Hand-over after the visit to the rental firm, for engineering.

They hire out mobility aids at hill temples, gardens and old towns. Many visitors are older women who tire on steps. The firm wants a hip-assist walking exoskeleton: a powered aid, worn at waist and thighs, that helps each leg swing and climb. It carries no body weight and keeps no balance. They would take 5,000 a year.

**Wearers.** Height 145 to 165 cm, waist up to 120 cm, thigh up to 58 cm round. Hip breadth differs by 40 mm between visitors; counter staff will set it, with one simple tool at most.

**Help.** 16 N m peak and 5.5 N m lasting at each hip, and up to 400 degrees a second, though not peak torque at full speed. The thigh must move from 25 degrees back to 105 forward, and 20 out to 10 in. With the power off the legs must swing freely. A control that anyone beside the wearer can find by touch must cut the drive, whatever the software is doing.

**Running.** 1.5 hours on a charge at 24 W average. Staff change the battery by hand between hires.

**Size.** Under 2.8 kg as worn. Turnstiles allow 530 mm across the hips at the widest setting. Visitors sit down in it on tea-house chairs, so no more than 80 mm may stand out behind the back.

**Hard use.** Several wearers a day, returned by people who drop it on a counter. It is worn in rain and sweat, so IP54. Back and thigh pads must come off for washing. It should fold without tools for the return shelf. Nothing loose may hang where a child or a handrail can catch it.

**Money.** They earn a unit back in one season only if our works cost stays near 600 euros. They would rather have a few more grams than a higher price.

How it is made, and by whom, is open.

## Design

**What 16 N m means on a small body**

I put the thigh contact about 245 mm down the leg from the hip axis. Then 16 N m is 16 / 0.245 = 65 N on the front of the thigh, and the same force has to go into the pelvis. A thigh is about a quarter of stature long, so 20 cm of height changes it by some 5 cm. One strut length can serve that: on a short leg the plate only sits nearer the knee. Energy is modest: 24 W for 1.5 hours is 36 Wh.

**Where to make the torque**

Motors in the back pack would keep the hips slim, with cables down to pulleys. On a pulley of 38.5 mm radius, 16 N m pulls a cable with 416 N, through bends that change with every width setting. Cables stretch and fray, and a rental counter won't retension them. I put a drive at each hip.

A direct motor is quiet and free, but a flat outer-rotor motor with a 60 mm stator gives 1.4 N m peak, an eleventh of the need. I gear it 16 to 1. A simple planetary stage with a 12-tooth sun would need a 180-tooth ring, which at module 0.6 is 108 mm across. Stepped planets of 36 and 12 teeth do it with a 60-tooth ring: 1 + 36 × 60 / (12 × 12) = 16, on a 36 mm pitch circle. That ring fits inside the stator, and the drum comes out 77 mm across and 32.5 deep.

The motor offers 1.4 × 16 = 22.4 N m peak and 0.45 × 16 = 7.2 lasting. So the gears must be 72% efficient for the peak and 77% for the lasting torque.

Each planet pin takes 16 / (3 × 0.0144) = 370 N. The 12-tooth step has no room for needles, so the case-hardened planets run in grease straight on hardened 3 mm pins, at 370 / (3 × 10) = 12 N/mm². Both gears of a planet are metal injection moulded in one cavity and then ground in the bore; cutting two gears so close together would cost more. The ring is sintered and bonded in while the planets centre it. A nylon cup on the carrier keeps the grease on the gears.

The output runs in two 35 × 44 × 5 ball bearings, side by side because the drum must stay thin. That costs something. With the wearer standing straight at the narrowest setting, the thigh plate lies 107 mm inboard of them, so 65 N tilts the output with 7 N m, and over 5 mm between bearing centres this is 1.4 kN each, against a rating of 1.6.

Lugs under the lever's cap stop the thigh at 120 degrees forward and 30 back, whatever the controller does. There is no brake to hold the leg when the power is off.

**From the drum to the back**

A hollow arm runs up and back from each drum to a beam across the small of the back. Carbon composite would be lighter, but at this price, and for units dropped on counters, I take A356 aluminium, investment cast round a ceramic core and aged to T6. Walls are 1.6 mm, and 2 mm at the bonded sockets. The harness goes through the hollow.

A moulded stainless fitting joins arm and drum. Two 3 mm dowels 23.2 mm apart take the torque. With the 65 N that comes with it, that is (16 + 65 × 0.0435) / 0.0232 = 810 N each, so the four M3 screws only hold it down.

For hip breadth, three frame sizes would mean three stocks at every counter. Instead a 12 × 20 mm tube slides in each end of the beam, in four settings 8 mm apart. A pin in a hole would rattle at every step as the torque reverses. So an M5 screw drives a gib up 45-degree ramps: 3 N m gives about 3 kN, and the tube is pressed with 3 / (1.22 + 0.1) = 2.3 kN. Holding 16 N m on a flat 17 mm high needs 16 / 0.0085 = 1.9 kN. That is the hip's torque alone. If the belt took none of the 65 N, its lever of up to 411 mm to the beam would make 27 N m, and the tube would rock in the little play it has, since the clamp holds only 2.3 × 8.5 = 19.6 N m. The belt's share must be measured before release; if it leaves more than that, the tube must be taller. Half a turn of a 2.5 mm key frees it, and a ball plunger finds the steps.

Outside the beam each arm folds inward on two upright pins. A flip latch locks it with an 8-degree wedge that drives the arm against its stop, so the fold has no play either. A magnet keeps the latch shut.

**From the drum to the thigh**

The lever carries a free hinge, 30 degrees out and 15 in, so the leg can step sideways. Its pin leans 32.5 degrees off square to the thigh, so the leg itself gets 25 out and 12 in. A twisted hollow strut, cast like the arm, leads round to the front of the thigh. There a glass-filled nylon plate tilts 15 degrees each way to lie flat. Webbing carries the pull round the back of the leg, and the foam only spreads it.

**Power, wires and water**

Four 18650 cells in series give 14.4 V × 3 Ah = 43 Wh. Eight would double the time, but another layer adds 18.4 mm behind the back, and 70.5 becomes 89. The battery slides into the rear of the pack, and a thumb on one tongue frees it.

A 4 mm harness runs from the pack through beam, slide and arm to a driver board in the drum. It rolls in a loop as the width changes, and no cable crosses the driven joint. Each hip draws 6.5 A at its peak, shared by three contacts a pole: 2.2 A on each 3 A contact. A raised button on top of the pack works a latch circuit that cuts the drive without asking the software.

The drum is sealed by a cord in its seam and a lip under the lever, the pack by foam in its seam and wipers round the slides.

**Building and mending it**

Each side is built on the bench: carrier, gears and motor into the housing, then the driver support and lever. The drum goes on its arm, the motor leads are soldered through the board, and the cover closes it. The sides slide into the beam. The pack base with its main board goes on first, so that plugs and ties are reached from the open back, and the housing follows. Belt, struts, cuffs and battery come last.

Pads peel off, and a cap on peelable adhesive gives access to the lever's screws. Bearings and ring gear are bonded, so a worn drum is changed whole.

**Check against the note**

The model that follows doesn't yet have the changes asked for below, and all of them hold up its release.

- Peak 16 N m: missed on paper with the leg swung in or the beam set wide. At the strut hinge's inner stop the thigh plate lies 160 mm inboard, and each bearing sees about 2.1 kN, over its rating. At the widest setting, with the thighs no further apart, it is 131 mm and 1.7 kN. The bearings must stand further apart, by a gap worked out for the wider travel asked for below; the drum gets deeper. Gear efficiency is to be tested.
- Lasting 5.5 N m: to be tested; it needs the 77%.
- 400 degrees a second: to be tested. It is 1,067 rpm at the motor.
- Thigh travel: met at the narrowest setting, 120 forward, 30 back, 25 out, 12 in. Missed inward at the widest: with the thighs no further apart, the strut already leans in, and only about 7 degrees are left. The hinge's inner stop must move until 10 are left with the slides at the further reach asked for below.
- Free legs without power: no brake, but gear drag is to be tested.
- Drive cut: met by the latch circuit. The button stands 2 mm proud, since at 0.6 mm it would be lower than the 0.8 mm ridge across the pack's back. Finding it by touch is to be tested.
- Running time: 43 / 24 = 1.8 hours, met on paper with new cells. Once they hold less than 36 / 43.2 = 83% of their charge, the battery must be replaced.
- Battery change by hand: met.
- Mass: estimated at 2.3 to 2.5 kg as drawn, to be weighed with the deeper drums and the longer beam and slides.
- Width: met as drawn, 478 mm at the widest setting. The deeper drums and the slides' further reach add to this, so it is to be worked out again against the 530.
- Behind the back: met, 70.5 mm with the cushion unpressed.
- Hip breadth: met, 48 mm with one key.
- Waist: missed on paper at the top end. At 120 cm each 460 mm strap uses only about 315, but the drums leave 388 mm between them at the widest setting, and a round waist of that size is already 382 across, and most waists are wider than deep. The slides must reach further out, how far to be measured on wearers; the turnstile leaves 52 mm, less what the drums gain in depth. The harness loops leave the slides no room to grow inward, so the beam must be longer too, and the arms shorter. Thigh fit and the height range are to be tried on wearers.
- IP54: to be tested.
- Drops on a counter: not shown. Cast links, drums and pack are to be drop-tested, from a height to be asked of the firm.
- Washing: met; back and thigh pads are on hook and loop.
- Folding: to be tested. Latches and arms need no tool, but the arms must push the belt and the ends of the back pad aside, and the second comes to rest on the first and doesn't lie flat.
- Nothing loose: met as drawn, missed on the largest thighs. The wiring lies inside, or sunk in a short open slot at each fold. The strap at each thigh plate has a folded tail that would hang some 15 cm, so an elastic keeper sewn to the strap holds it. But the tail is about 170 mm long from the buckle, and the keeper sits 30 mm from it. Let out by more than (170 - 30) / 2 = 70 mm, the tail no longer reaches the keeper, and up to 10 cm hangs loose. A thigh of 58 cm needs some 145 mm more than the 43.5 cm drawn, and the cuff strap's own tail of about 90 mm can't give the other 75 and still grip. The keeper must slide along the strap instead of being sewn to it.
- Works cost: not costed; it must be, at 5,000 a year, against the 600 euros. Cast links, moulded planets, the sintered ring and parts shared by both sides serve it.

The weak spot I would watch is the beam's front wall beside the clamp. At 2.6 mm thick I estimate 228 N/mm² there at the hip's 16 N m alone, and 228 × 27 / 16 = 385 at the 27 N m without the belt's help, against a yield of 240. So the wall is 3.6 mm, at the cost of 14 g. It is loaded in bending, where stress falls with the square of the thickness: 385 × (2.6 / 3.6)² = 201, still to be tested. But the load returns at every step, and the 16 N m alone gives 228 × (2.6 / 3.6)² = 119, where handbooks allow 6061-T6 about 97 for 5 × 10⁸ reversals. The wall's life must be worked out for the number of steps the firm expects of a unit, and the wall thickened if it falls short. 3 N m is a true limit all the same, and each counter gets a key that slips at it.

design.py (build123d, millimetres) builds the pieces and their assembly, and ends with product, the parts list, where each made piece names the folder of its shop programs. Its other words: bodies: what moves as one, the first standing still; joins: how the copies of a body hold; joints: a tree, each at 0 in the pose drawn; stops: copies that meet at the end of a range; couples: gears, screws, belts and cables; followers: pushed along until they touch; cables: drawn only; order: each copy with the way it comes from, and how far; show: about six seconds of the product at work; stands: false if it is held, hung or bolted down; slings: cloth or cord fast to two bodies; yearly: how many are made in a year; spec: the ratings, loads, sizes and flows of such a product; drives: what moves each axis; tools: tool points with their payload; tolerances: datums, sizes and fits that matter, by piece. Part 1 of 4:

FILE: design.py
"""Powered hip exoskeleton, small size. The wearer faces +y; +x is her right."""

import math
from functools import cache

from build123d import *


# ---- Skeleton
PACK_AT = (0, -120, 405)  # middle of the rear beam
FOLD_X = 98  # upright fold pins
FACE_X, HIP_Z = 202.5, 290  # outer face of a drum, hip axis
LEAN = 40  # the neck leans back and the lever forward by this
HINGE_R, HINGE_Z = 37, 6.5  # strut hinge from the hip axis, and from the drum's face
CUFF_AT, CUFF_TILT = (93.5, 31, 54.5), 7.5
PIVOT_Y, PIVOT_Z = 90, -8  # thigh plate pin in the cuff
WIDTH_STEP, WIDTH_STEPS = 8, 4
HIP_FORWARD, HIP_BACK, STRUT_OUT, STRUT_IN, PLATE_TILT, FOLD, LATCH_OPEN = 120, 30, 30, 15, 15, 90, 80
HIP_RANGE = [-HIP_BACK - CUFF_TILT, HIP_FORWARD - CUFF_TILT]
DRAFT, FINE_DRAFT, CAST_DRAFT, GLUE = 1, 0.6, 2.5, 0.15
PITCH = {2: 0.4, 2.5: 0.45, 3: 0.5, 4: 0.7, 5: 0.8}

# ---- Pack and battery, from the middle of the beam
PACK_WALL, PACK_FRONT, PACK_HALF, RIDGE_Z, CHIN_Z = 2.2, 16, 87, 8, -15.4
RIDGE_OUT, RIDGE_H = 0.8, 2  # the bevel that runs across the back of the pack
PACK_ROWS = [(66, 37, -37, -18.5, -27), (72, 37, -37, -22, -20), (PACK_HALF, 30.5, -28, -21.3, -13)]  # x, top, rear, bottom, y where the bottom ends
BAY_HALF, BAY_Y, BAY_Z, LEDGE_END = 72, -11.5, -15.8, -27.3
CASE_SCREWS, BAY_SCREWS = [(-79, 22), (79, 22)], [(-10, -7), (10, -7)]
FRAME_SCREWS, FRAME_THREAD = [(x, z) for x in (-45, 45) for z in (-12.7, 12.7)], 10
SLEEVE_D, SLEEVE_BORE, SLEEVE_WAY, FRAME_SLEEVE, FRAME_POST, WASHER = 6, 3.2, 6.2, 6, 10, (3.2, 9, 0.8)  # the frame screws are drawn tight on metal sleeves, not on plastic
BATTERY_PEGS, PEG_L, LEDGE_RIBS = [(-50, 25), (50, 25)], 8, (-60, -25, 25, 60)  # pegs and ribs carry the battery, so that its contacts don't
GRIP_IN, GRIP_OUT, GRIP_Z = 8, 38, 33.3  # two scoops in the battery's top, by which the fingers draw it out
BUTTON_X, BUTTON_W, BUTTON_D, BUTTON_H, BUTTON_SKIN, SWITCH_Y = 14, 22, 8, 4.3, 0.9, 5.3  # on top of the pack
RIM_H, RIM_IN, FOAM_T, FOAM_GAP = 1.5, 2.3, 1.5, 1  # the foam in the seam and round the beam is squeezed by a third
BARB_HALF, BARB_END, TONGUE_ROOT, TONGUE_TIP, TONGUE_Z, TONGUE_END = 4.5, -31, 13, 7, -16.6, -38.5  # the tongue's tip stands clear of the battery, as a pad for the thumb
BATTERY_WALL, BATTERY_SPLIT, BATTERY_PLAY = 1.6, -23.5, 0.3
CORNER_SEAM_XS, CORNER_SEAM_Z, CORNER_SEAM = (-65.8, 69), 4.5, (0.9, 0.6)  # round the battery's lower corners: width, depth
CELL_D, CELL_L, CELL_X, CELL_ZS, STRIP_T = 18.4, 65, 4.4, (22.1, 3.1), 0.2  # 18650 cells
CRADLE_XS, FENCE_X = (-55, -22, 22, 55), 3.3
CONTACT_W, CONTACT_H, CONTACT_Z, BLADE_PITCH = 7, 14, 25, 4
CONTACT_FOAM, CONTACT_RECESS = 2, 1  # a foam frame, sunk in the bay's wall, on which the battery shuts its contacts in
LENS_W, LENS_H, LENS_Z, LENS_Y = 20, 6, -5.3, -32.3
GUARD_BOARD, GUARD_Z, BATTERY_LEAD = (138, 15, 1.2), -11, (2.2, -17.2)
MAIN_BOARD, MAIN_Y, MAIN_Z, MAIN_HOLES = (148, 18, 1.6), 6.8, 25.2, [(-7.5, -4.5), (22.5, -5.5), (70, 5)]
MAIN_CORNER, MAIN_NOTCH, MAIN_FACE = 3, [(51.5, -9), (56.5, -4.6)], MAIN_Y - MAIN_BOARD[2]  # the notch clears the brake resistor
BLADE_TAILS, TAIL_HOLE = [CONTACT_Z - MAIN_Z + s * BLADE_PITCH for s in (-1, 1)], 1.7  # the battery plug's, in the main board
HARNESS_D, HARNESS_LOOP, LOOP_X = 4, 12, 18  # each harness rolls in a loop, through its window in the beam, as its slide moves
CORE_D, CAN_D, PLUG_PITCH, SOCKET_ROWS = 1, 0.8, 2, (3.5, 1.5)  # a harness's power and CAN cores; pitch of its plugs, and their two rows over the main board (JST PHD)
TIE_X, JACKET_X, ANCHOR_X, HARNESS_X = 32.5, 36, 37.5, 47.5  # a tie holds its jacket, and the cores fan out slack to the mouth of their socket
ANCHOR_W, ANCHOR_T, ANCHOR_H, TIE_W, TIE_T, ANCHOR_HOLES = 4.6, 1, 3.2, 2.5, 1, [(-ANCHOR_X, 0), (ANCHOR_X, 0)]
RESISTOR, RESISTOR_AT, RESISTOR_EYE, RESISTOR_LEADS, RESISTOR_PLUG = (16.2, 10.4, 3.2), (72, 5.5), 3.2, (4, 5.08), (60.7, -0.2, 2.5)  # TO-220, on top of the beam, which takes its heat

# ---- Beam, slide and fold but for the block's outside
SLIDE_H, SLIDE_D, SLIDE_WALL, SLIDE_L, SLIDE_PLAY, SPIGOT_L = 20, 12, 1.5, 66, 0.15, 18
GROMMET_T, WIPER_T, WIPER_PRESS = 5, 0.8, 0.3
GROMMET_XS = (-SPIGOT_L - GROMMET_T, -SLIDE_L)  # the outer one lies against the block's spigot, and shuts the second detent hole
BEAM_WALL, BEAM_HALF_H, BEAM_RIB, BEAM_WINDOW, WINDOW_X = 1.8, 15.2, 13.5, (19, 6), 12
BEAM_FRONT, BEAM_REAR = 13.5, BAY_Y + PACK_WALL  # the front wall carries the gibs' ramps and the pull of their screws
GIB_L, GIB_PLATE, GIB_TOOTH, GIB_LAND, GIB_PITCH, GIB_ANGLE = 34, 1.4, 2.2, 1.8, 14, 45
GIB_FOOT, GIB_TOP, GIB_DROP, GIB_ROOM, GIB_NOTCH = -9.4, 9.2, 0.75, 0.3, (3.9, 0.8)
CLAMP_X, CLAMP_Y, CLAMP_D, CLAMP_L, CLAMP_DOG, CLAMP_THREAD = 63, 7.85, 5, 6, (3.5, 1.25), 7  # ISO 4028, short dog point
CLAMP_OPEN, KEY_HOLE = 180, 3.3  # half a turn of a 2.5 mm key, from below, frees the width
DETENT_X, STOP_X, DETENT_Y, DETENT_D = 75, 56, 2.5, 1.8
BLOCK_X, BLOCK_END, BLOCK_REAR, BLOCK_HALF_H = -10, 8.4, -9.8, 16.5
KNUCKLE_R, KNUCKLE_HALF_H, FORK_PLAY, PRONG_GAP, ARM_ROOT = 7, 11.5, 0.15, 12, 10
LATCH_PIN_Y, LATCH_PIN_Z, LATCH_MID, LATCH_WALL = -13.4, -13.5, -0.8, 1.2
LATCH_EAR, LATCH_EAR_XS, LATCH_EYE = 2.2, (LATCH_MID - 5.1, LATCH_MID + 2.9), 2.8
TOOTH_HALF, TOOTH_LOW, TOOTH_HIGH, TOOTH_TIP, TOOTH_TAPER, WAY_HALF = 2.1, -3.2, 7.5, -4.7, 8, 4.5
LATCH_MAGNET, MAGNET_Z, MAGNET_Y = (6, 3), 13, BLOCK_REAR - 0.15
FOLD_PIN, FOLD_PIN_L, JOURNAL, PRESS = 4, 10, 0.02, 0.02  # pins that run in lined bushes are ground to f7, by JOURNAL under size
LATCH_OUTLINE = [(-10, -8.5), (10, -8.5), (10, 20.5), (-10, 32.5)]
LATCH_FACE = [(-5.5, -5.5), (9, -5.5), (9, 19), (-5.5, 27.5)]

# ---- Arms and struts: x, y, z, the way the flat side faces in plan, width, thickness
FULL, LINK_WALL, SOCKET_WALL = 2.6, 1.6, 2
NECK_L, NECK_HALF, NECK_THICK, NECK_FLARE, SEAM = 74, 14, 16, 90, -9.5
ARM_TANG, ARM_SHEAR, FOOT_TANG, SHOULDER, COLLAR, FOOT_DROP = 20, 5, 12, 5.6, 1.4, 9
ARM_ROWS = [(146, -117, 399.5, -76, 26, 17), (162, -107, 390, -55, 26, 16), (175.5, -89, 378, -28, 27, 15.5)]
STRUT_ROWS = [(201.5, 42, 238, 31, 27, 8.6), (183.5, 63, 214, 42, 27, 9), (157, 85, 187, 42, 26.5, 9.5), (131.5, 100, 160, 46, 26, 10), (112.5, 111.5, 132, 53, 23, 10), (101.5, 117, 105, 70, 21, 10)]
STRUT_TOP, STRUT_FOOT = (27, 8.6), (21, 10)
TANG_AT, TANG_WAY, TANG_LEAD, TANG_TURN = (1, 0, -16.5), (8, 20, 5), 325, 28  # the strut's upper socket is a steep helix, and its tang turns as it goes in
ARM_PULL, STRUT_PULL = (0.65, -0.7, 0.3), (0.65, 0.6, 0.5)
CORE_PRINTS, PRINT_D, PLUG_T = (22, 44), 4, 1.5  # the sections at which two side prints carry the strut's core, through its front wall

# ---- Hip drive, z outward from the drum's face, y along the neck
DRUM_R, DRUM_DEPTH, DRUM_EDGE, COVER_EDGE, DRUM_WALL, COVER_WALL = 38.5, 32.5, 2.5, 15, 2, 1.5
NECK_ROWS = [(24, -0.3, -24), (34, -0.3, -22.5), (44, -0.5, -20), (54, -0.8, -18.5), (64, -1.1, -17.8), (NECK_L, SEAM + NECK_THICK / 2, SEAM - NECK_THICK / 2)]  # y, top, bottom
ROOM_R, NECK_ROOF, LIP_IN, LIP_OUT, LIP_H = 34.3, 2.8, 3.6, 2.3, 2.5
BOSS_R, BOSS_TOP, HUB_R, HUB_END, KEYS, KEY_W, KEY_H = 23.9, 4, 23.5, -14.5, 6, 4, 2.5
MAIN_BEARING, MAIN_TOP, MAIN_BORE = (35, 44, 5), 3, 44.02  # 6707: inner rings pressed, outer rings bonded in H7, so that they keep their clearance
ROTOR_BEARING, ROTOR_BEARING_ZS, SHAFT_D = (6, 13, 5), (-13.6, -3), 5.98  # 686, sealed: outer rings pressed, the shaft slid in and bonded
MODULE, SUN_TEETH, WHEEL_TEETH, PINION_TEETH, RING_TEETH, SHIFT, BACKLASH = 0.6, 12, 36, 12, 60, 0.3, 0.06
ORBIT = MODULE * (SUN_TEETH + WHEEL_TEETH) / 2
RATIO = 1 + WHEEL_TEETH * RING_TEETH / (SUN_TEETH * PINION_TEETH)
PLANET_TOP, PLANET_STEP, PLANET_END, PLANET_PIN, PLANET_BORE = -8.25, -15.2, -18.25, 3, 3.03
PINION_ROOT, ROOT_FILLET, PLANET_HUB, THRUST_COLLAR = 3.15, 0.2, 3.5, (5.6, 0.15)
FLANGE_Z, CARRIER_R, CARRIER_STEP, CARRIER_END, PLATE_T, PLATE_R, PLATE_BORE, PLATE_HOLE = -8, 17.1, -14.6, -18.5, 1.5, 18.5, 3.03, 16
SPIGOT_D, SPIGOT_TOP, BOLT_CIRCLE = 20, 5.5, 28
SUN_END, SHAFT_END, SHAFT_TOP, SPLINE_D, SPLINE_BORE, CLIP_Z, CLIP_D, ROTOR_MAGNET = -18.9, -22.9, 4, 7.9, 6.8, 2, 5.7, (8, 2.5)
CUP_R, CUP_SEAT, CUP_RIM, CUP_HOLE, CUP_WALL, CUP_SPIGOT = 27.3, CARRIER_END - PLATE_T, -15.4, 14.3, 0.8, 1
STATOR_R, STACK_TOP, STACK, WINDING, SLOTS, POLES, AIR_GAP, MAGNET_T, IRON_T = 30, -4.75, 8, 1.75, 24, 28, 0.35, 1.4, 1
ROTOR_R, ROTOR_SEAT, ROTOR_DISC, ROTOR_WALL = STATOR_R + AIR_GAP + MAGNET_T + IRON_T, -15.5, -23.1, 1.4
PILOT_R, PILOT_END, SUPPORT_FLOOR, SUPPORT_WALL, SUPPORT_SCREWS, SUPPORT_EAR = 34.8, -3.7, -24.9, 1.2, [(-14.2, 35.6), (14.2, 35.6)], 2
DRIVER_R, DRIVER_T, DRIVER_Z, DRIVER_HOLES = 28.5, 1.2, -26, [(-24, 0), (24, 0), (0, -24)]
POST_D, POST_WAY, POST_SEAT, POST_END, COVER_SCREW_Z = 4.5, 4.7, 7.4, -29.2, -30.9
PHASE_ANGLE, HARNESS_PLUG, READER_PLUG = 58, 113, 156  # round the driver board, seen from its parts
PHASE_R, PHASE_XS, PHASE_HOLE, PHASE_WINDOW, LEAD_BEND = 21.5, (4, 0, -4), 1.8, 5.2, 3  # the motor's leads are soldered in three plated holes, over a window in the driver support
FITTING_THREAD, SUPPORT_THREAD, POST_THREAD, LEVER_THREAD, SPACER = 6.8, 4.8, 5.5, 6.5, (11.1, 12.7)
FITTING_Z, FITTING_T, FITTING_SCREWS, RIB_WAYS = -10.5, 4, [(-6, 57), (6, 57), (-6, 46), (6, 46)], (180, 0, 204, -24, 180, 0)
FITTING_OUTLINE, FITTING_ROOT = [(14.6, 40.3, 2), (14.6, 44), (10.9, 57), (10, 67)], NECK_L + 0.01 * ARM_TANG
FITTING_BEVEL = (6, 2.1, 1.1)  # length, width and height of the bevels by which the plate's lower corners enter the arm's mouth
DOWELS, DOWEL, DOWEL_DEPTH, DOWEL_PLAY, DOWEL_SLOT = [(-11.6, 43.5), (11.6, 43.5)], (3, 8), 4.5, 0.03, 0.4
FITTING_WAY, FITTING_SEAT = 3.4, (6.2, 1.7)
CORD_GAP, CORD_ROOM, HARNESS_Z, JACKET_END = 0.95, 1.5, FITTING_Z + 3.1, 46
NECK_SEAL = [(4.5, 10), (9.5, 8.7), (12.8, 6), (13.8, 3), (13.8, 1.3), (14.9, 0.5), (13.6, -2.5), (9.5, -4.4), (4.5, -5.1)]  # from the middle of the fitting's plate
NECK_SEAL_T, NECK_SEAL_Y, NECK_SEAL_SLIT = 4, 53.5, (12, 1.6)
LINK_Y, LINK_Z, LINK_BOSS, LINK_SCREW_X, LINK_SHOULDER, LINK_WAY = 67, -26.5, (22.5, 12), 6.5, 4, 4.2
LEVER_R, LEVER_UNDER, LEVER_TOP, EAR_IN, EAR_OUT, EAR_HALF, HINGE_PIN = 28.8, 4.5, 7.5, 6.2, 12, 4.7, 5
STOP_RS, STOP_H, STOP_L, LUG_HALF, LUG_END = (29.3, 31.8), 3.2, 12, 6, 0.8  # the hip's end stops, under the cap
CAP_R, CAP_GAP, CAP_CROWN, CAP_TOP, CAP_WALL, CAP_BADGE, CAP_PEG_R = 34.3, 0.7, (29, 8.8), 12.7, 1.2, 10, 22
READER_Y, READER, LIP_PRESS = 28.4, (8, 3.6), 0.4

# ---- Belt and cuffs
BELT_X, BELT_Y, PAD_R, PAD_T, BINDING_D, BAND_T, WEB_T = 62.5, 4, 100, 4, 5, 1, 1.2
WING_R = PAD_R + PAD_T + 0.5
BAND_R = WING_R + (PAD_T + BAND_T) / 2
BAND_Z, BAND_H, BAND_ANGLE, WAIST_WEB = 405.5, 56, 128, 38
BAND_RISE = [(100, BAND_Z - BAND_H / 2, 6), (88, 385, 6)]  # behind the pack the band is narrower
PAD_OUTLINE = [(142, 464, 31), (142, 400, 14), (80, 363.5, 50)]  # along the pad, height, corner radius
CUSHION_OUTLINE = [(127, 455, 24), (127, 404, 12), (76, 373, 40)]
TRIM_OUTLINES = [[(104, 455, 12), (129, 424, 8), (125, 407, 8), (65, 369.5, 24)], [(101, 449, 8), (122, 423, 5), (119.5, 410.5, 5), (63.5, 375.5, 18)]]
WING_OUTLINE = [(69, 447.5, 14), (262, 447.5, 26), (262, 382, 22), (190, 364, 40), (137, 335, 16), (113, 346, 20), (95, 365, 22), (69, 371, 9)]
WING_TRIM, WING_TRIM_ANGLE = [(89, 441, 6.5), (89, 433.7)], 91  # the stitched border over the band
LINK_T, LINK_FRONT, LINK_REAR = 2, (97, 110), (52, 40)  # degrees round the hip over which the link's two tabs lie on the band, and are box-stitched to it
LINK_OUTLINE = [(-82, 398, 4), (-58, 398, 6), (-44, 376, 10), (-26, 376, 10), (-4, 353, 10), (15, 353, 8), (34, 369, 8), (40, 378, 8), (43, 404, 4), (64, 404, 4), (64, 392, 4), (53, 385, 6), (50, 367, 8), (43, 358, 6), (38, 343, 3), (28, 343, 5), (16, 330, 5), (-14, 330, 8), (-66, 354, 10), (-82, 372, 10)]
LINK_VENT_D, LINK_VENT_U, LINK_VENT_ZS = 2, 22, (342, 346, 350)
CUFF_R, CUFF_H, CUFF_PANEL, CUFF_WEB, STRAP_Z, BUCKLE_DIP = 75.5, 85, 52, 25, -4, 5
BUCKLE_BAR, LADDER_SLOT = 19.4, 12.9  # from the middle of a cuff's buckle
TAIL_FOLDS, TAIL_ANGLES = 4, (114, 141)  # the plate strap's spare length lies folded beside the thigh
KEEPER_ANGLE, KEEPER_ROOM, KEEPER_W, KEEPER_T = 127, (75, 83), 8, 1  # the elastic loop round those folds
STRAP_DROP = 2 * BUCKLE_BAR * math.sin(math.radians(BUCKLE_DIP))
CUFF_OUTLINE = [(71, CUFF_H / 2, 7), (82, 15, 50), (82, -15, 50), (71, -CUFF_H / 2, 7)]
COVER_OUTLINE = [(71, 40.2, 5), (81, 16, 15), (81, STRAP_Z + 13, 1), (76, STRAP_Z + 13, 1), (76, STRAP_Z - 13, 1), (80.5, STRAP_Z - 13, 1), (71, -40.2, 5)]  # notched where the strap comes out
THIGH_R, THIGH_HALF, THIGH_H = 68.8, 52, 93
SHELL_R, SHELL_T, SHELL_SIZE, SHELL_SLOT_X, FOOT_HALF, PIVOT_PIN, PIVOT_GRIP = 72, 2.5, (84, 70), 35, 6, 4, 10  # thigh plate
HEEL_HALF, HEEL_L = 1.75, 9.5  # under the foot lug's eye
BUCKLES = {25: (31, 8, 49, 31, 3.5, 3.2, 6), 38: (43.5, 8.5, 63, 41, 4, 4, 7.5)}  # width, thickness, length, socket, slot, bar, mouth


# ---------------------------------------------------------------- frames
def sin(degrees):
    return math.sin(math.radians(degrees))


def cos(degrees):
    return math.cos(math.radians(degrees))


def tan(degrees):
    return math.tan(math.radians(degrees))


def sided(place, side):
    """A place on the right (1), or its twin on the left (-1) for a piece that is symmetric about its own YZ plane or mirrored there."""
    if side > 0:
        return place
    p = Plane(place)
    return Plane((-p.origin.X, p.origin.Y, p.origin.Z), (p.x_dir.X, -p.x_dir.Y, -p.x_dir.Z), (-p.z_dir.X, p.z_dir.Y, p.z_dir.Z)).location


def spot(place, x=0, y=0, z=0):
    return (place * Pos(x, y, z)).position


def ring_of(count, radius, start=0):
    return [(radius * cos(start + 360 * k / count), radius * sin(start + 360 * k / count)) for k in range(count)]


PACK = Pos(PACK_AT)
BLOCK = PACK * Pos(FOLD_X, 0, 0)
KNUCKLE = BLOCK * Plane((0, 0, 0), (0, 0, 1), (0, 1, 0)).location  # x up, y outward, z forward
HIP = Plane((FACE_X, 0, HIP_Z), (0, cos(LEAN), sin(LEAN)), (1, 0, 0)).location
HINGE = HIP * Pos(0, -HINGE_R, HINGE_Z)
CUFF = Pos(CUFF_AT) * Rot(CUFF_TILT, 0, 0)
PIVOT = CUFF * Pos(0, PIVOT_Y, PIVOT_Z)
BELT = Pos(0, BELT_Y, 0)
ARM = Plane(BLOCK.position, (HIP.position - BLOCK.position).cross(Vector(ARM_PULL)), ARM_PULL).location  # z is the way its mould opens
STRUT = Plane(HINGE.position, (PIVOT.position - HINGE.position).cross(Vector(STRUT_PULL)), STRUT_PULL).location


# ---------------------------------------------------------------- plain bodies
def box(x0, x1, y0, y1, z0, z1):
    return Solid.make_box(abs(x1 - x0), abs(y1 - y0), abs(z1 - z0), Plane((min(x0, x1), min(y0, y1), min(z0, z1))))


def peg(at, way, d, length, draft=0):
    plane = Plane(at, z_dir=way)
    return Solid.make_cone(d / 2, d / 2 - length * tan(draft), length, plane) if draft else Solid.make_cylinder(d / 2, length, plane)


def shape_of(points, radius=0):
    """A flat outline; a point's third number is its own corner radius."""
    clockwise = sum(a[0] * b[1] - a[1] * b[0] for a, b in zip(points, [*points[1:], points[0]])) < 0
    with BuildSketch() as outline:
        Polygon(*[p[:2] for p in (points[::-1] if clockwise else points)], align=None)
        for p in points:
            if r := (p[2] if len(p) > 2 else radius):
                fillet(outline.vertices().sort_by_distance((p[0], p[1], 0))[0], r)
    return outline.face()


def slab(x0, x1, y0, y1, radius=0):
    return shape_of([(x0, y0), (x1, y0), (x1, y1), (x0, y1)], radius)


def drafted(face, plane, up, down=0, draft=DRAFT):
    """An outline drawn from its plane both ways, narrowing as it goes."""
    with BuildPart() as body:
        for amount in (up, -down):
            if amount:
                extrude(plane * face, amount=amount, taper=draft)
    return body.part


def turned(points):
    """A body of revolution about z from (r, z) or (r, z, corner radius)."""
    with BuildPart() as body:
        revolve(Plane.XZ * shape_of(points), Axis.Z)
    return body.part


def tube(bore, outside, z0, z1):
    return turned([(bore / 2, z0), (outside / 2, z0), (outside / 2, z1), (bore / 2, z1)])


def tapped(at, way, d, depth, point=140):
    """A blind thread, and its tap drill 1.8 pitches deeper."""
    core, more = (d - PITCH[d]) / 2, 1.8 * PITCH[d]
    return Plane(at, z_dir=way) * turned([(0, 0), (d / 2, 0), (d / 2, depth), (core, depth), (core, depth + more), (0, depth + more + core / tan(point / 2))])


def mirrored(shape):
    with BuildPart() as twin:
        add(shape.mirror(Plane.YZ))
    return twin.part


# ---------------------------------------------------------------- flowing links
def stations(rows, count, first, last, straight, frame):
    """Sections at even steps along rows, in frame: (plane, width, thickness). The end sections face first and last; straight lists the end spans that don't bend."""
    steps = [math.dist(a[:3], b[:3]) for a, b in zip(rows, rows[1:])]
    rates = [[(v - u) / h for u, v in zip(a, b)] for a, b, h in zip(rows, rows[1:], steps)]
    slopes = [rates[0], *([(p * k + q * h) / (h + k) for p, q in zip(a, b)] for a, b, h, k in zip(rates, rates[1:], steps, steps[1:])), rates[-1]]
    slopes[-2] = rates[-1]
    if 0 in straight:
        slopes[1] = rates[0]
    else:
        slopes[0] = [(2 * p - q) if i < 3 else p for i, (p, q) in enumerate(zip(rates[0], slopes[1]))]
    out, total = [], sum(steps)
    for i in range(count):
        s, k = i * total / (count - 1), 0
        run = s
        while k < len(steps) - 1 and s > steps[k]:
            s, k = s - steps[k], k + 1
        t, h, span = s / steps[k], steps[k], list(zip(rows[k], rows[k + 1], slopes[k], slopes[k + 1]))
        row = [(1 + 2 * t) * (1 - t) ** 2 * a + t * (1 - t) ** 2 * h * p + t * t * (3 - 2 * t) * b + t * t * (t - 1) * h * q for a, b, p, q in span]
        way = Vector(*[6 * t * (1 - t) * (b - a) / h + (1 - t) * (1 - 3 * t) * p + t * (3 * t - 2) * q for a, b, p, q in span[:3]]).normalized()
        for square, slope, reach in ((first, slopes[0], run - steps[0] * (0 in straight)), (last, slopes[-1], total - run - steps[-1])):
            fade = min(max(1 - reach / 45, 0), 1)
            way += (square - Vector(*slope[:3]).normalized()) * fade * fade * (3 - 2 * fade)
        across = Vector(cos(row[3]), sin(row[3]), 0).cross(way)
        out.append((Plane(frame.inverse() * Plane(row[:3], across, way).location), row[4], row[5]))
    return out


def on_section(station, turn, inset):
    plane, width, thick = station
    c, s = math.cos(turn), math.sin(turn)
    full = (abs(c) ** FULL + abs(s) ** FULL) ** (1 / FULL)
    return plane.origin + plane.x_dir * ((width / 2 - inset) * c / full) + plane.y_dir * ((thick / 2 - inset) * s / full)


def widest(sections, inset, pull=Vector(0, 0, 1)):
    """The two parting lines of a link: on each section, the turns at which its skin runs along the pull."""
    lines = []
    for hand in (1, -1):
        line = [s[0].origin for s in sections]
        for _ in range(2):
            turns = []
            for k, (plane, width, thick) in enumerate(sections):
                out = (line[min(k + 1, len(line) - 1)] - line[max(k - 1, 0)]).cross(pull) * hand
                u, v = out.dot(plane.x_dir) * (width / 2 - inset), out.dot(plane.y_dir) * (thick / 2 - inset)
                turns.append(math.atan2(math.copysign(abs(v) ** (1 / (FULL - 1)), v), math.copysign(abs(u) ** (1 / (FULL - 1)), u)))
            line = [on_section(s, turn, inset) for s, turn in zip(sections, turns)]
        lines.append(turns)
    return list(zip(*lines))


def flank(station, start, end, inset):
    sweep = (end - start) % math.tau
    return Edge.make_spline([on_section(station, start + sweep * k / 14, inset) for k in range(15)], parameters=list(range(15)))


def rod(sections, inset, seam=0.9):
    """The solid body through sections, inset under the skin."""
    return Solid.make_loft([Wire([flank(s, seam, seam + math.pi, inset), flank(s, seam + math.pi, seam, inset)]) for s in sections])


def way_of(place, x, y, z):
    return spot(place, x, y, z) - place.position


@cache
def arm_sections():
    root, end = (2 * NECK_HALF, 18), (2 * NECK_HALF, NECK_THICK)
    rows = [(*spot(BLOCK, ARM_ROOT), -90, *root), (*spot(BLOCK, ARM_ROOT + ARM_TANG), -90, *root), *ARM_ROWS, (*spot(HIP, 0, NECK_L + ARM_TANG, SEAM - ARM_SHEAR), 0, *end), (*spot(HIP, 0, NECK_L, SEAM), 0, *end)]
    return stations(rows, 41, Vector(1, 0, 0), way_of(HIP, 0, -1, 0), (0, -1), ARM)


@cache
def strut_sections():
    rows = [(*spot(HINGE, 0, -SHOULDER - COLLAR), 0, *STRUT_TOP), *STRUT_ROWS, (*spot(PIVOT, 0, 0, FOOT_DROP + FOOT_TANG), 90, *STRUT_FOOT), (*spot(PIVOT, 0, 0, FOOT_DROP), 90, *STRUT_FOOT)]
    return stations(rows, 66, way_of(HINGE, 0, -1, 0), way_of(PIVOT, 0, 0, -1), (-1,), STRUT)


@cache
def tang_sections():
    """The strut's upper socket, in the hinge's frame."""
    axis, first = Axis(TANG_AT, TANG_WAY), Plane(HINGE.inverse() * STRUT * strut_sections()[0][0].location)
    turns = [TANG_TURN * k / 7 for k in range(8)]
    places = [Pos(axis.position - axis.direction * TANG_LEAD * turn / 360) * Location((0, 0, 0), axis.direction, turn) * Pos(-axis.position) for turn in turns]
    return [(Plane(place * first.location), *STRUT_TOP) for place in places]


def link_core(sections, head, tail):
    """The hollow of a link: its sockets are head and tail sections deep, and the wall between them is thinner."""
    gain = lambda k: 2 * (SOCKET_WALL - LINK_WALL) * min(max(min(k - head, len(sections) - 1 - tail - k) / 4, 0), 1)
    return rod([(plane, width + gain(k), thick + gain(k)) for k, (plane, width, thick) in enumerate(sections)], SOCKET_WALL)


def arm_core():
    return link_core(arm_sections(), 6, 6)


def strut_core():
    socket = [(Plane(STRUT.inverse() * HINGE * plane.location), *size) for plane, *size in tang_sections()]
    return link_core(socket + strut_sections()[len(socket) :], len(socket) - 1, 3)


def print_seats():
    """Where the side prints of the strut's core pass its wall; z is outward."""
    return [Plane(on_section(section, math.pi / 2, 0), section[0].x_dir, section[0].y_dir) for k in CORE_PRINTS for section in [strut_sections()[k]]]


def print_holes():
    return [peg(seat.offset(0.2).origin, -seat.z_dir, PRINT_D, 2 * LINK_WALL) for seat in print_seats()]


def link_tube(sections, hollows, hand):
    """One hollow piece without a seam; its tangs are bonded in with epoxy."""
    with BuildPart() as link:
        add(rod(sections, 0))
        for hollow in hollows:
            add(hollow, mode=Mode.SUBTRACT)
    return link.part if hand > 0 else mirrored(link.part)


def make_arm(hand=1):
    return link_tube(arm_sections(), [arm_core()], hand)


def make_strut(hand=1):
    return link_tube(strut_sections(), [strut_core(), *print_holes()], hand)


def make_core_plug():
    """TIG-welded into the hole of a side print and dressed flush, before the strut is heat treated and painted"""
    with BuildPart() as plug:
        with BuildSketch():
            Circle(PRINT_D / 2 - 0.02)
        extrude(amount=PLUG_T)
    return plug.part


# ---------------------------------------------------------------- pack
def pack_back(top, rear, inset):
    """(y, z) down the back of pack and battery, as far as the ridge; its bevel is on the outside only."""
    return [(rear + 5, top - 0.6), (rear + 2, top - 4), *([] if inset else [(rear - RIDGE_OUT, RIDGE_Z + RIDGE_H)]), (rear, RIDGE_Z)]


def pack_profile(x, top, rear, bottom, heel, inset):
    back = pack_back(top, rear, inset)
    corners = [(rear + 8, CHIN_Z), (heel, bottom - heel * tan(DRAFT)), (0, bottom), (PACK_FRONT, bottom + 0.25), (PACK_FRONT, top - 0.25), (0, top), *back]
    with BuildSketch() as profile:
        with BuildLine():
            Polyline(*corners)
            ThreePointArc(corners[-1], (rear + 2, -4.5), corners[0])
        make_face()
        fillet(profile.vertices().group_by(Axis.X)[-1], 3)
        if inset:
            offset(amount=-inset, kind=Kind.INTERSECTION)
        else:
            fillet([profile.vertices().sort_by_distance((*p, 0))[0] for p in back[:2]], 2.5)
    return Plane.YZ.offset(x) * profile.face()


def plan_wedge(half, y0, y_wide, y1, z0, z1):
    """A block between two x faces that have draft away from y_wide."""
    right = [(half - abs(y - y_wide) * tan(DRAFT), y) for y in dict.fromkeys((y0, y_wide, y1))]
    with BuildPart() as wedge:
        extrude(Plane.XY.offset(z0) * shape_of(right + [(-x, y) for x, y in right[::-1]]), amount=z1 - z0)
    return wedge.part


@cache
def pack_body(inset=0):
    rows = [(-r[0], *r[1:]) for r in PACK_ROWS[::-1]] + PACK_ROWS
    with BuildPart() as body:
        loft([pack_profile(*r, inset) for r in rows], ruled=True)
        add(plan_wedge(PACK_HALF - 0.05 - inset, -40, 0, PACK_FRONT + 0.5, -30, 40), mode=Mode.INTERSECT)
    return body.part


def pack_bay(grow=0):
    with BuildPart() as bay:
        loft([Plane.XZ.offset(-y) * slab(-BAY_HALF - grow - k, BAY_HALF + grow + k, BAY_Z - grow - k, 45) for y, k in ((BAY_Y + grow, 0.2), (-42, 0.6))])
    return bay.part


@cache
def pack_room():
    return pack_body(PACK_WALL) - pack_bay(PACK_WALL)


def pack_seam(inset):
    """(x, z) round the seam of the two shells."""
    top, half = PACK_ROWS[0][1], PACK_HALF - 0.05
    right = [(r[0], r[3]) for r in PACK_ROWS[:2]] + [(half, PACK_ROWS[2][3]), (half, PACK_ROWS[2][1]), (PACK_ROWS[1][0], top)]
    with BuildSketch() as seam:
        add(shape_of(right + [(-x, z) for x, z in right[::-1]]))
        offset(amount=-inset, kind=Kind.INTERSECTION)
    return seam.face()


def pack_rim(outer, inner, near, far):
    """A band round the seam, from near to far behind it."""
    with BuildPart() as rim:
        for inset, mode in ((outer, Mode.ADD), (inner, Mode.SUBTRACT)):
            extrude(Plane.XZ.offset(near) * pack_seam(inset), amount=far - near, mode=mode)
    return rim.part


def round_beam(grow):
    with BuildSketch() as section:
        add(shape_of(beam_outline()[0]))
        offset(amount=grow, kind=Kind.INTERSECTION)
    return section.face()


def pack_openings():
    """Where the beam's ends and the button pass the seam."""
    corners = [(v.X, v.Y) for v in round_beam(FOAM_GAP + 0.05).vertices() if v.Y > 0] + [(0, BEAM_HALF_H + FOAM_GAP + 0.05)]
    upper = [(y, z - abs(y) * tan(FINE_DRAFT)) for y, z in sorted(corners)]
    opening = shape_of(upper + [(y, -z) for y, z in upper[::-1]])
    ends = [Solid.extrude(Plane.YZ.offset(s * (PACK_HALF - 4)) * opening, (5 * s, 0, 0)) for s in (1, -1)]
    with BuildPart() as hole:
        with BuildSketch(Plane.XY.offset(33)):
            with Locations((BUTTON_X, 0)):
                SlotOverall(BUTTON_W - 0.4, BUTTON_D - 0.4)
        extrude(amount=6)
    return [*ends, hole.part]


def make_beam_collar():
    """Foam tape round the end of the beam, at its free thickness."""
    with BuildPart() as collar:
        extrude(Plane.YZ * round_beam(FOAM_T), amount=1.5, both=True)
        extrude(Plane.YZ * shape_of(beam_outline()[0]), amount=2, both=True, mode=Mode.SUBTRACT)
    return collar.part


def make_seam_strip(run):
    """Foam on the floor of the housing's rebate, at its free thickness: the lower (0), left (1) or right (2) run between the openings."""
    with BuildPart() as strips:
        add(pack_rim(1.22, RIM_IN, RIM_H + FOAM_GAP - FOAM_T, RIM_H + FOAM_GAP))
        add([*pack_openings(), *(box(s * 80, s * 90, -5, 5, -BEAM_HALF_H - FOAM_T, BEAM_HALF_H + FOAM_T) for s in (1, -1))], mode=Mode.SUBTRACT)
    with BuildPart() as strip:
        add(sorted(strips.solids(), key=lambda s: (s.center().Z > 0, s.center().X))[run])
    return strip.part


def latch_window():
    return drafted(slab(-BARB_HALF - 0.5, BARB_HALF + 0.5, TONGUE_Z - 0.26, TONGUE_Z + 3), Plane.XZ.offset(-1), 1.1 - BATTERY_SPLIT, 0, FINE_DRAFT)


def battery_catch():
    """A tongue in the ledge. A thumb on its tip bends it down by 2.5 mm with 10 N; it widens to its root."""
    root = BAY_Y + 1
    with BuildPart() as barb:
        with BuildSketch(Plane.YZ):
            Polygon((root, TONGUE_Z - 1), (root, BAY_Z), (BATTERY_SPLIT - 0.1, BAY_Z), (BATTERY_SPLIT - 1.5, BAY_Z - 0.02), (BARB_END, TONGUE_Z - 0.1), (BARB_END, TONGUE_Z - 1), align=None)
        extrude(amount=BARB_HALF, both=True)
        add(plan_wedge(BARB_HALF, -40, root, root, -20, -10), mode=Mode.INTERSECT)
    with BuildPart() as tongue:
        with BuildSketch(Plane.YZ):
            Polygon((root, TONGUE_Z - 1.7), (root, TONGUE_Z + 0.15), (TONGUE_END, TONGUE_Z - 0.2), (TONGUE_END, TONGUE_Z - 1.4), align=None)
        extrude(amount=TONGUE_ROOT, both=True)
        extrude(Plane.XY.offset(-20) * shape_of(both_sides([(TONGUE_ROOT, root), (TONGUE_TIP, TONGUE_END, 2.5)])), amount=10, mode=Mode.INTERSECT)
        add(barb.part)
    return tongue.part


def make_pack_housing():
    back = (0, -1, 0)
    with BuildPart() as housing:
        add(pack_body())
        split(bisect_by=Plane.XZ)
        add([pack_bay(), pack_room(), pack_rim(1.2, 3, 0, RIM_H + FOAM_GAP)], mode=Mode.SUBTRACT)
        add(plan_wedge(BAY_HALF, -40, -40, LEDGE_END, -20, BAY_Z), mode=Mode.SUBTRACT)  # the ledge ends blunt
        add([peg((x, -34, z), (0, 1, 0), 5.6, 34, FINE_DRAFT) & pack_body(1) for x, z in CASE_SCREWS])
        add([peg((x, BAY_Y + 1, z), (0, 1, 0), 8, PEG_L + 1, DRAFT) for x, z in BATTERY_PEGS])
        add([drafted(slab(x - 1, x + 1, BAY_Z - 1.2, BAY_Z + 0.2), Plane.XZ.offset(-BAY_Y - 0.5), 16, 0, FINE_DRAFT) for x in LEDGE_RIBS])
        add(plan_wedge(TONGUE_ROOT + 1.8, -40, -40, BAY_Y, -20, -10), mode=Mode.SUBTRACT)
        add(battery_catch())
        add([latch_window(), *pack_openings()], mode=Mode.SUBTRACT)
        add([peg((x, 0, z), back, 1.8, 9, FINE_DRAFT) for x, z in CASE_SCREWS], mode=Mode.SUBTRACT)
        add(bay_holes(), mode=Mode.SUBTRACT)
    return housing.part


def bay_holes():
    front = (0, 1, 0)
    holes = [peg((x, BAY_Y, z), front, 5.15, PEG_L + 0.4, FINE_DRAFT).fuse(peg((x, BAY_Y, z), front, 6.6, 1, 45)) for x, z in BATTERY_PEGS]
    holes += [box(-CONTACT_W / 2 - 0.25, CONTACT_W / 2 + 0.25, BAY_Y, BAY_Y + PACK_WALL, CONTACT_Z - CONTACT_H / 2 - 0.25, CONTACT_Z + CONTACT_H / 2 + 0.25)]
    holes += [drafted(slab(-CONTACT_W / 2 - 2.1, CONTACT_W / 2 + 2.1, CONTACT_Z - CONTACT_H / 2 - 2.1, CONTACT_Z + CONTACT_H / 2 + 2.1), Plane.XZ.offset(-BAY_Y), 0, CONTACT_RECESS)]
    return holes + [Plane((x, BAY_Y, z), z_dir=(0, -1, 0)) * countersink(3, PACK_WALL) for x, z in BAY_SCREWS]


def countersink(d, depth):
    """Clearance for an ISO 10642 screw, from z = 0 down."""
    head, hole = 1.12 * d, d / 2 + 0.15
    return turned([(0, 0), (head, 0), (hole, hole - head), (hole, -depth), (0, -depth)])


def base_holes():
    back = (0, -1, 0)
    holes = [peg((x, PACK_FRONT, z), back, SLEEVE_WAY + 0.1, PACK_FRONT - BEAM_FRONT, FINE_DRAFT) for x, z in FRAME_SCREWS]
    return holes + [peg((x, PACK_FRONT, z), back, 5, PACK_FRONT - 2.5, DRAFT).fuse(peg((x, 2.5, z), back, 2.5, 2.5)) for x, z in CASE_SCREWS]


def make_pack_base(moulded=False):
    back = (0, -1, 0)
    floor = PACK_FRONT - PACK_WALL
    with BuildPart() as base:
        add(pack_body())
        split(bisect_by=Plane.XZ, keep=Keep.BOTTOM)
        add(drafted(pack_seam(RIM_IN), Plane.XZ, 0, floor, 1.5), mode=Mode.SUBTRACT)
        add(pack_rim(1.25, RIM_IN, 0, RIM_H) - [box(s * (PACK_HALF - 4), s * PACK_HALF, -RIM_H, 0, -BEAM_HALF_H - FOAM_GAP - 0.05, BEAM_HALF_H + FOAM_GAP + 0.05) for s in (1, -1)])
        add(pack_openings(), mode=Mode.SUBTRACT)
        add([peg((x, floor + 1, z), back, FRAME_POST - 1, floor + 1 - BEAM_FRONT, DRAFT) for x, z in FRAME_SCREWS])
        add([peg((x, floor + 1, z), back, 7.6, floor + 1, DRAFT) for x, z in CASE_SCREWS])
        add([peg((x, floor + 1, MAIN_Z + z), back, 5, floor + 1 - MAIN_Y, DRAFT) for x, z in MAIN_HOLES + ANCHOR_HOLES])
        add([peg((x, MAIN_Y, MAIN_Z + z), (0, 1, 0), 1.8, 5.45) for x, z in MAIN_HOLES + ANCHOR_HOLES], mode=Mode.SUBTRACT)
        add(base_holes(), mode=Mode.SUBTRACT)
        if not moulded:
            add([peg((s * CLAMP_X, CLAMP_Y, -BEAM_HALF_H), (0, 0, -1), KEY_HOLE, 5) for s in (1, -1)], mode=Mode.SUBTRACT)
    return base.part


def make_stop_button():
    """Soft, Shore 70 A, and squeezed in its hole: a finger bends its skin, and the stem presses the switch. It stands proud to be found by touch, and the status lamp shines through it."""
    with BuildPart() as button:
        with BuildSketch():
            SlotOverall(BUTTON_W, BUTTON_D)
        extrude(amount=BUTTON_H, taper=DRAFT)
        fillet(button.edges().group_by(Axis.Z)[-1], 0.5)
        with BuildSketch():
            SlotOverall(BUTTON_W + 2, BUTTON_D + 2)
        extrude(amount=-1)
        with BuildSketch(Plane.XY.offset(-1)):
            SlotOverall(BUTTON_W - 2.2, BUTTON_D - 2.2)
        extrude(amount=1 + BUTTON_H - BUTTON_SKIN, mode=Mode.SUBTRACT)
        add(peg((0, 0, -0.8), (0, 0, 1), 2, BUTTON_H + 0.2))
    return button.part


def main_outline():
    half_l, half_w = MAIN_BOARD[0] / 2, MAIN_BOARD[1] / 2
    return shape_of([(half_l, half_w, MAIN_CORNER), (-half_l, half_w, MAIN_CORNER), (-half_l, -half_w, MAIN_CORNER), *MAIN_NOTCH, (half_l, MAIN_NOTCH[-1][1])], 1)


def make_main_board():
    with BuildPart() as board:
        with BuildSketch():
            add(main_outline())
            with Locations(*MAIN_HOLES, *ANCHOR_HOLES):
                Circle(1.2, mode=Mode.SUBTRACT)
            with Locations(*[(0, y) for y in BLADE_TAILS]):
                Circle(TAIL_HOLE / 2, mode=Mode.SUBTRACT)
        extrude(amount=MAIN_BOARD[2])
    return board.part


def make_protection_board():
    with BuildPart() as board:
        with BuildSketch():
            RectangleRounded(*GUARD_BOARD[:2], 1)
        extrude(amount=GUARD_BOARD[2])
    return board.part

@cache
def battery_body(inset=0):
    top, rear, front, bottom = PACK_ROWS[0][1], PACK_ROWS[0][2], BAY_Y - BATTERY_PLAY, BAY_Z + 0.15
    back = pack_back(top, rear, inset)
    corners = [(rear + 7.5, bottom + 0.1), (BATTERY_SPLIT, bottom), (front, bottom + 0.2), (front, top - 0.4), (BATTERY_SPLIT, top - 0.2), *back]
    with BuildPart() as body:
        with BuildSketch(Plane.YZ) as profile:
            with BuildLine():
                Polyline(*corners)
                ThreePointArc(corners[-1], (rear + 2, -4.5), corners[0])
            make_face()
            fillet([profile.vertices().sort_by_distance((*p, 0))[0] for p in (corners[0], *corners[2:4], *back[:2])], 2.2)
            if inset:
                offset(amount=-inset)
        extrude(amount=BAY_HALF, both=True)
        add(plan_wedge(BAY_HALF - BATTERY_PLAY - inset, -40, BATTERY_SPLIT, -10, -30, 40), mode=Mode.INTERSECT)
    return body.part


def battery_half(side):
    """The tray (1) or the cover (-1), with cradles for the cells and slots for the board."""
    floor = BATTERY_SPLIT + 14 * side
    with BuildPart() as cradles:
        for x in CRADLE_XS:
            add(drafted(slab(x - 0.65, x + 0.65, CELL_ZS[1] - 5.5, CELL_ZS[0] + 5.5), Plane.XZ.offset(-floor), *((13, 0) if side > 0 else (0, 13)), FINE_DRAFT))
            add(drafted(slab(x - 0.65, x + 0.65, -17, GUARD_Z + 3.5), Plane.XZ.offset(-floor), *((7, 0) if side > 0 else (0, 11)), FINE_DRAFT))
        add(battery_body(BATTERY_WALL / 2), mode=Mode.INTERSECT)
        add([peg((-BAY_HALF, BATTERY_SPLIT, z), (1, 0, 0), CELL_D + 0.1, 2 * BAY_HALF) for z in CELL_ZS], mode=Mode.SUBTRACT)
        add(box(-BAY_HALF, BAY_HALF, BATTERY_SPLIT - 4.5, BATTERY_SPLIT + 4.5, CELL_ZS[1] - CELL_D / 2, 36), mode=Mode.SUBTRACT)
        add(box(-BAY_HALF, BAY_HALF, GUARD_Y - GUARD_BOARD[1] / 2 - 0.1, GUARD_Y + GUARD_BOARD[1] / 2 + 0.1, GUARD_Z - 0.05, GUARD_Z + GUARD_BOARD[2] + 0.05), mode=Mode.SUBTRACT)
    with BuildPart() as half:
        add(battery_body())
        add(battery_body(BATTERY_WALL), mode=Mode.SUBTRACT)
        split(bisect_by=Plane.XZ.offset(-BATTERY_SPLIT), keep=Keep.BOTTOM if side > 0 else Keep.TOP)
        add(cradles.part)
    return half.part


GUARD_Y = BAY_Y - BATTERY_PLAY - BATTERY_WALL - 0.5 - GUARD_BOARD[1] / 2


def contact_window():
    front = BAY_Y - BATTERY_PLAY
    return box(-CONTACT_W / 2 - 0.05, CONTACT_W / 2 + 0.05, front, front - BATTERY_WALL, CONTACT_Z - CONTACT_H / 2 - 0.05, CONTACT_Z + CONTACT_H / 2 + 0.05)


def battery_grips(wall=0):
    """The two scoops, or with wall the tray's skin round them."""
    return [drafted(slab(s * (GRIP_IN - wall), s * (GRIP_OUT + wall), GRIP_Z - wall, 42, 1 + wall), Plane.XZ.offset(wall - BATTERY_WALL - BATTERY_SPLIT), 0, 13, -FINE_DRAFT) for s in (1, -1)]


def make_battery_tray():
    with BuildPart() as tray:
        add(battery_half(1))
        add([skin & battery_body(BATTERY_WALL / 2) for skin in battery_grips(BATTERY_WALL)])
        for s in (1, -1):  # posts in the corners locate the cover for welding
            for z0, z1 in ((33.8, 38), (-17, -12)):
                post = drafted(slab(s * 66.5, s * 73, z0, z1), Plane.XZ.offset(-BAY_Y + 1), BAY_Y - BATTERY_SPLIT + 0.5, 0, FINE_DRAFT)
                add([post & battery_body(BATTERY_WALL + 0.06), post & battery_body(BATTERY_WALL / 2) & box(-80, 80, BATTERY_SPLIT, 0, -20, 40)])
        add([peg((x, BAY_Y - 1, z), (0, 1, 0), 5, PEG_L + 1, FINE_DRAFT) & peg((x, BAY_Y + PEG_L, z), (0, -1, 0), 2.8, PEG_L + 1, -30) for x, z in BATTERY_PEGS])
        add([peg((x, BAY_Y - BATTERY_PLAY - BATTERY_WALL, z), (0, 1, 0), 2.4, PEG_L, FINE_DRAFT) for x, z in BATTERY_PEGS], mode=Mode.SUBTRACT)
        with BuildSketch(Plane.YZ):  # the barb that the catch holds
            Polygon((BATTERY_SPLIT, BAY_Z + 0.6), (BATTERY_SPLIT, TONGUE_Z + 0.15), (BATTERY_SPLIT + 0.8, TONGUE_Z + 0.17), (BATTERY_SPLIT + 4, BAY_Z + 0.6), align=None)
        extrude(amount=3.5, both=True)
        add([contact_window(), *battery_grips()], mode=Mode.SUBTRACT)
    return tray.part


def lens_body(width, height, y0, y1):
    with BuildPart() as body:
        with BuildSketch(Plane.XZ.offset(-y0)):
            with Locations((0, LENS_Z)):
                SlotOverall(width, height)
        extrude(amount=y0 - y1)
    return body.part


def corner_seams():
    (width, depth), z = CORNER_SEAM, CORNER_SEAM_Z
    runs = [shape_of([(x, -20), (x, z), (s * 73, z + 1.5), (s * 73, z + 1.5 - width), (x + s * width, z - width), (x + s * width, -20)]) for s, x in zip((-1, 1), CORNER_SEAM_XS)]
    return [Solid.extrude(Plane.XZ.offset(40) * run, (0, 10, 0)) - Pos(0, depth, 0) * battery_body(-0.01) for run in runs]


def make_battery_cover():
    with BuildPart() as cover:
        add(battery_half(-1))
        add((lens_body(LENS_W + 2.6, LENS_H + 2.6, LENS_Y + 1.2, -38) & battery_body(BATTERY_WALL / 2)) - peg((-LENS_W, BATTERY_SPLIT, CELL_ZS[1]), (1, 0, 0), CELL_D + 0.8, 2 * LENS_W))
        add([lens_body(LENS_W + 0.2, LENS_H + 0.2, LENS_Y, -38), lens_body(LENS_W - 4, 2.4, LENS_Y + 1.2, LENS_Y)], mode=Mode.SUBTRACT)
        for x in (-FENCE_X, FENCE_X):  # fences keep the pack's two poles apart
            add(drafted(slab(x - 0.7, x + 0.7, CELL_ZS[1] - 4.5, CELL_ZS[1] + 4.5), Plane.XZ.offset(-PACK_ROWS[0][2]), 0, 17, FINE_DRAFT) & battery_body(BATTERY_WALL / 2))
        add(corner_seams(), mode=Mode.SUBTRACT)
    return cover.part


def make_gauge_lens():
    with BuildPart() as lens:
        with BuildSketch():
            SlotOverall(LENS_W, LENS_H)
        extrude(amount=1)
    return lens.part


def make_lumbar_plate():
    """Its skin lies on z = 0 under the band; rim and ribs face the pad, posts face the pack."""
    depth, post = BAND_R - BAND_T / 2 - PAD_R - PAD_T / 2, BELT_Y - BAND_R + BAND_T / 2 - PACK_AT[1] - PACK_FRONT
    with BuildPart() as plate:
        add(drafted(slab(-BELT_X, BELT_X, -20, 34, 5), Plane.XY.offset(-depth), depth))
        for x0, x1 in ((-60.5, -31), (-29, -1), (1, 29), (31, 60.5)):
            for y0, y1 in ((-18, 2), (4, 32)):
                add(drafted(slab(x0, x1, y0, y1, 3), Plane.XY.offset(-depth), depth - 2), mode=Mode.SUBTRACT)
        add([peg((x, y, 0), (0, 0, 1), FRAME_POST, post, DRAFT) for x, y in FRAME_SCREWS])
        add([peg((x, y, -2), (0, 0, 1), SLEEVE_WAY, post + 2, -FINE_DRAFT) for x, y in FRAME_SCREWS], mode=Mode.SUBTRACT)
    return plate.part


# ---------------------------------------------------------------- beam, slides and fold
def wedges(low, high, drop=0, room=0, gap=0):
    """(y, z) up the two ramps on the gib's back. The beam leaves room behind it and under its steps, so that it can drop free."""
    plate, rise = SLIDE_D / 2 + GIB_PLATE + room, GIB_TOOTH / tan(GIB_ANGLE)
    knees = [GIB_FOOT + GIB_LAND + k * GIB_PITCH + gap - room / tan(GIB_ANGLE) for k in (0, 1)]
    steps = [low, GIB_FOOT + GIB_PITCH - drop, high]
    return [(round(y, 3), round(z, 3)) for knee, under, over in zip(knees, steps, steps[1:]) for y, z in ((plate + GIB_TOOTH, under), (plate + GIB_TOOTH, knee), (plate, knee + rise), (plate, over))]


def beam_outline():
    """(y, z) round the extrusion: a box with a screw rib above and below, and the way for the slides and their gibs."""
    y, z = SLIDE_D / 2 + 0.02, SLIDE_H / 2 + SLIDE_PLAY
    front, c = BEAM_FRONT, 0.6
    upper = [(front, BEAM_HALF_H - c), (front - c, BEAM_HALF_H), (front - BEAM_RIB, BEAM_HALF_H), (front - BEAM_RIB - 2.5, z + BEAM_WALL), (BEAM_REAR + c, z + BEAM_WALL), (BEAM_REAR, z + BEAM_WALL - c)]
    return upper + [(a, -b) for a, b in upper[::-1]], [*wedges(-z, z, GIB_DROP, GIB_ROOM, 0.02), (-y, z), (-y, -z)]


def make_slide_gib():
    """Its screw, at 3 N m, drives it up the beam's ramps, and it presses the slide on the rear wall with 2.3 kN: no play is left for the hip's torque.
    The ramps are smeared with MoS2 paste (friction 0.1), and would lock only over 0.41: even dry, it falls free behind its screw."""
    face = SLIDE_D / 2 + 0.01
    with BuildPart() as gib:
        with BuildSketch(Plane.YZ):
            Polygon(*wedges(GIB_FOOT, GIB_TOP), (face, GIB_TOP), (face, GIB_FOOT), align=None)
        extrude(amount=GIB_L / 2, both=True)
        add(drafted(slab(-GIB_L / 2, GIB_L / 2, GIB_FOOT, GIB_TOP, 1), Plane.XZ.offset(-face), 0, 5, FINE_DRAFT), mode=Mode.INTERSECT)
        add(box(-GIB_NOTCH[0] / 2, GIB_NOTCH[0] / 2, 0, BEAM_FRONT, GIB_FOOT, GIB_FOOT + GIB_NOTCH[1]), mode=Mode.SUBTRACT)  # the screw's dog bears here with all its face, and keeps the gib from wandering
    return gib.part


def wiper_opening():
    return oblong(SLIDE_D / 2 - WIPER_PRESS, SLIDE_H - 2 * WIPER_PRESS, SLIDE_WALL)


def make_slide_wiper():
    """Closes the beam's end round the slide; drawn at its free size."""
    with BuildPart() as wiper:
        extrude(shape_of(beam_outline()[0]), amount=WIPER_T)
        extrude(shape_of(wiper_opening()), amount=WIPER_T, mode=Mode.SUBTRACT)
    return wiper.part


def make_rear_beam():
    outline, way = beam_outline()
    with BuildPart() as beam:
        with BuildSketch(Plane.YZ):
            Polygon(*outline, align=None)
            Polygon(*way, align=None, mode=Mode.SUBTRACT)
        extrude(amount=PACK_HALF, both=True)
        with BuildSketch():
            with Locations((-WINDOW_X, 0), (WINDOW_X, 0)):
                SlotOverall(*BEAM_WINDOW)
        extrude(amount=BEAM_HALF_H, mode=Mode.SUBTRACT)
        add([tapped((x, BEAM_FRONT, z), (0, -1, 0), 3, FRAME_THREAD, 118) for x, z in FRAME_SCREWS], mode=Mode.SUBTRACT)
        add([peg((x, BEAM_REAR, z), (0, 1, 0), 3, -BEAM_REAR) for x, z in BAY_SCREWS], mode=Mode.SUBTRACT)
        for side in (1, -1):
            add([peg((side * STOP_X, DETENT_Y, 0), (0, 0, 1), 3, 16), peg((side * DETENT_X, DETENT_Y, 0), (0, 0, -1), 4, 16)], mode=Mode.SUBTRACT)
            add(tapped((side * CLAMP_X, CLAMP_Y, -BEAM_HALF_H), (0, 0, 1), CLAMP_D, CLAMP_THREAD, 118), mode=Mode.SUBTRACT)
        add(peg((*RESISTOR_AT, BEAM_HALF_H), (0, 0, -1), 3, 6), mode=Mode.SUBTRACT)
    return beam.part


SLIDE_END, TRAVEL = FOLD_X + BLOCK_X, WIDTH_STEP * (WIDTH_STEPS - 1)
STOP_SLOT = (TRAVEL - 0.2, 3.3)


def make_width_slide(hand=1):
    """Along x, from its outer end inward."""
    with BuildPart() as slide:
        with BuildSketch(Plane.YZ):
            RectangleRounded(SLIDE_D, SLIDE_H, 1.5)
            Rectangle(SLIDE_D - 2 * SLIDE_WALL, SLIDE_H - 2 * SLIDE_WALL, mode=Mode.SUBTRACT)
        extrude(amount=-SLIDE_L * hand)
        with BuildSketch():  # the stop screw runs here
            with Locations((hand * (STOP_X - SLIDE_END - TRAVEL / 2), DETENT_Y)):
                SlotCenterToCenter(*STOP_SLOT)
        extrude(amount=SLIDE_H, mode=Mode.SUBTRACT)
        add([peg((hand * (DETENT_X - SLIDE_END - k * WIDTH_STEP), DETENT_Y, 0), (0, 0, -1), DETENT_D, SLIDE_H) for k in range(WIDTH_STEPS)], mode=Mode.SUBTRACT)
    return slide.part


def make_slide_grommet():
    """Grips the harness. One seals the slide behind the fold block, and one guards the edge of its inner end"""
    half_d, half_h = SLIDE_D / 2 - SLIDE_WALL - 0.02, SLIDE_H / 2 - SLIDE_WALL - 0.02
    with BuildPart() as grommet:
        add(drafted(slab(-half_h, half_h, -half_d, half_d, 0.5), Plane.XY, GROMMET_T, 0, FINE_DRAFT))
        add([drafted(slab(s * 3.4, s * (half_h - 1.4), 1.4 - half_d, half_d - 1.4, 0.8), Plane.XY.offset(GROMMET_T), 0, GROMMET_T - 1.5) for s in (1, -1)], mode=Mode.SUBTRACT)
        add(peg((0, 0, 0), (0, 0, 1), HARNESS_D, GROMMET_T), mode=Mode.SUBTRACT)
    return grommet.part


def tooth_flank(y):
    """x of the slanted flank of the latch's tooth."""
    return (y + KNUCKLE_R) * tan(TOOTH_TAPER) - TOOTH_HALF


def block_rooms():
    """What the front half of the tool forms in the block: the fork, the cable way and the tooth's window."""
    floor, half = -KNUCKLE_R - 0.02, KNUCKLE_HALF_H + FORK_PLAY
    fork = drafted(slab(floor - 0.33, 12, -half - 0.15, half + 0.15), Plane.XZ.offset(-9), 9 - floor, 0, FINE_DRAFT)
    way = drafted(slab(BLOCK_X - SPIGOT_L - 1, 0, -3.2, 3.2), Plane.XZ.offset(-9), 11.2, 0, FINE_DRAFT)
    return [fork, way, box(tooth_flank(BLOCK_REAR) - 0.3, TOOTH_HALF, BLOCK_REAR, floor, TOOTH_LOW - 0.3, TOOTH_HIGH + 1.8)]
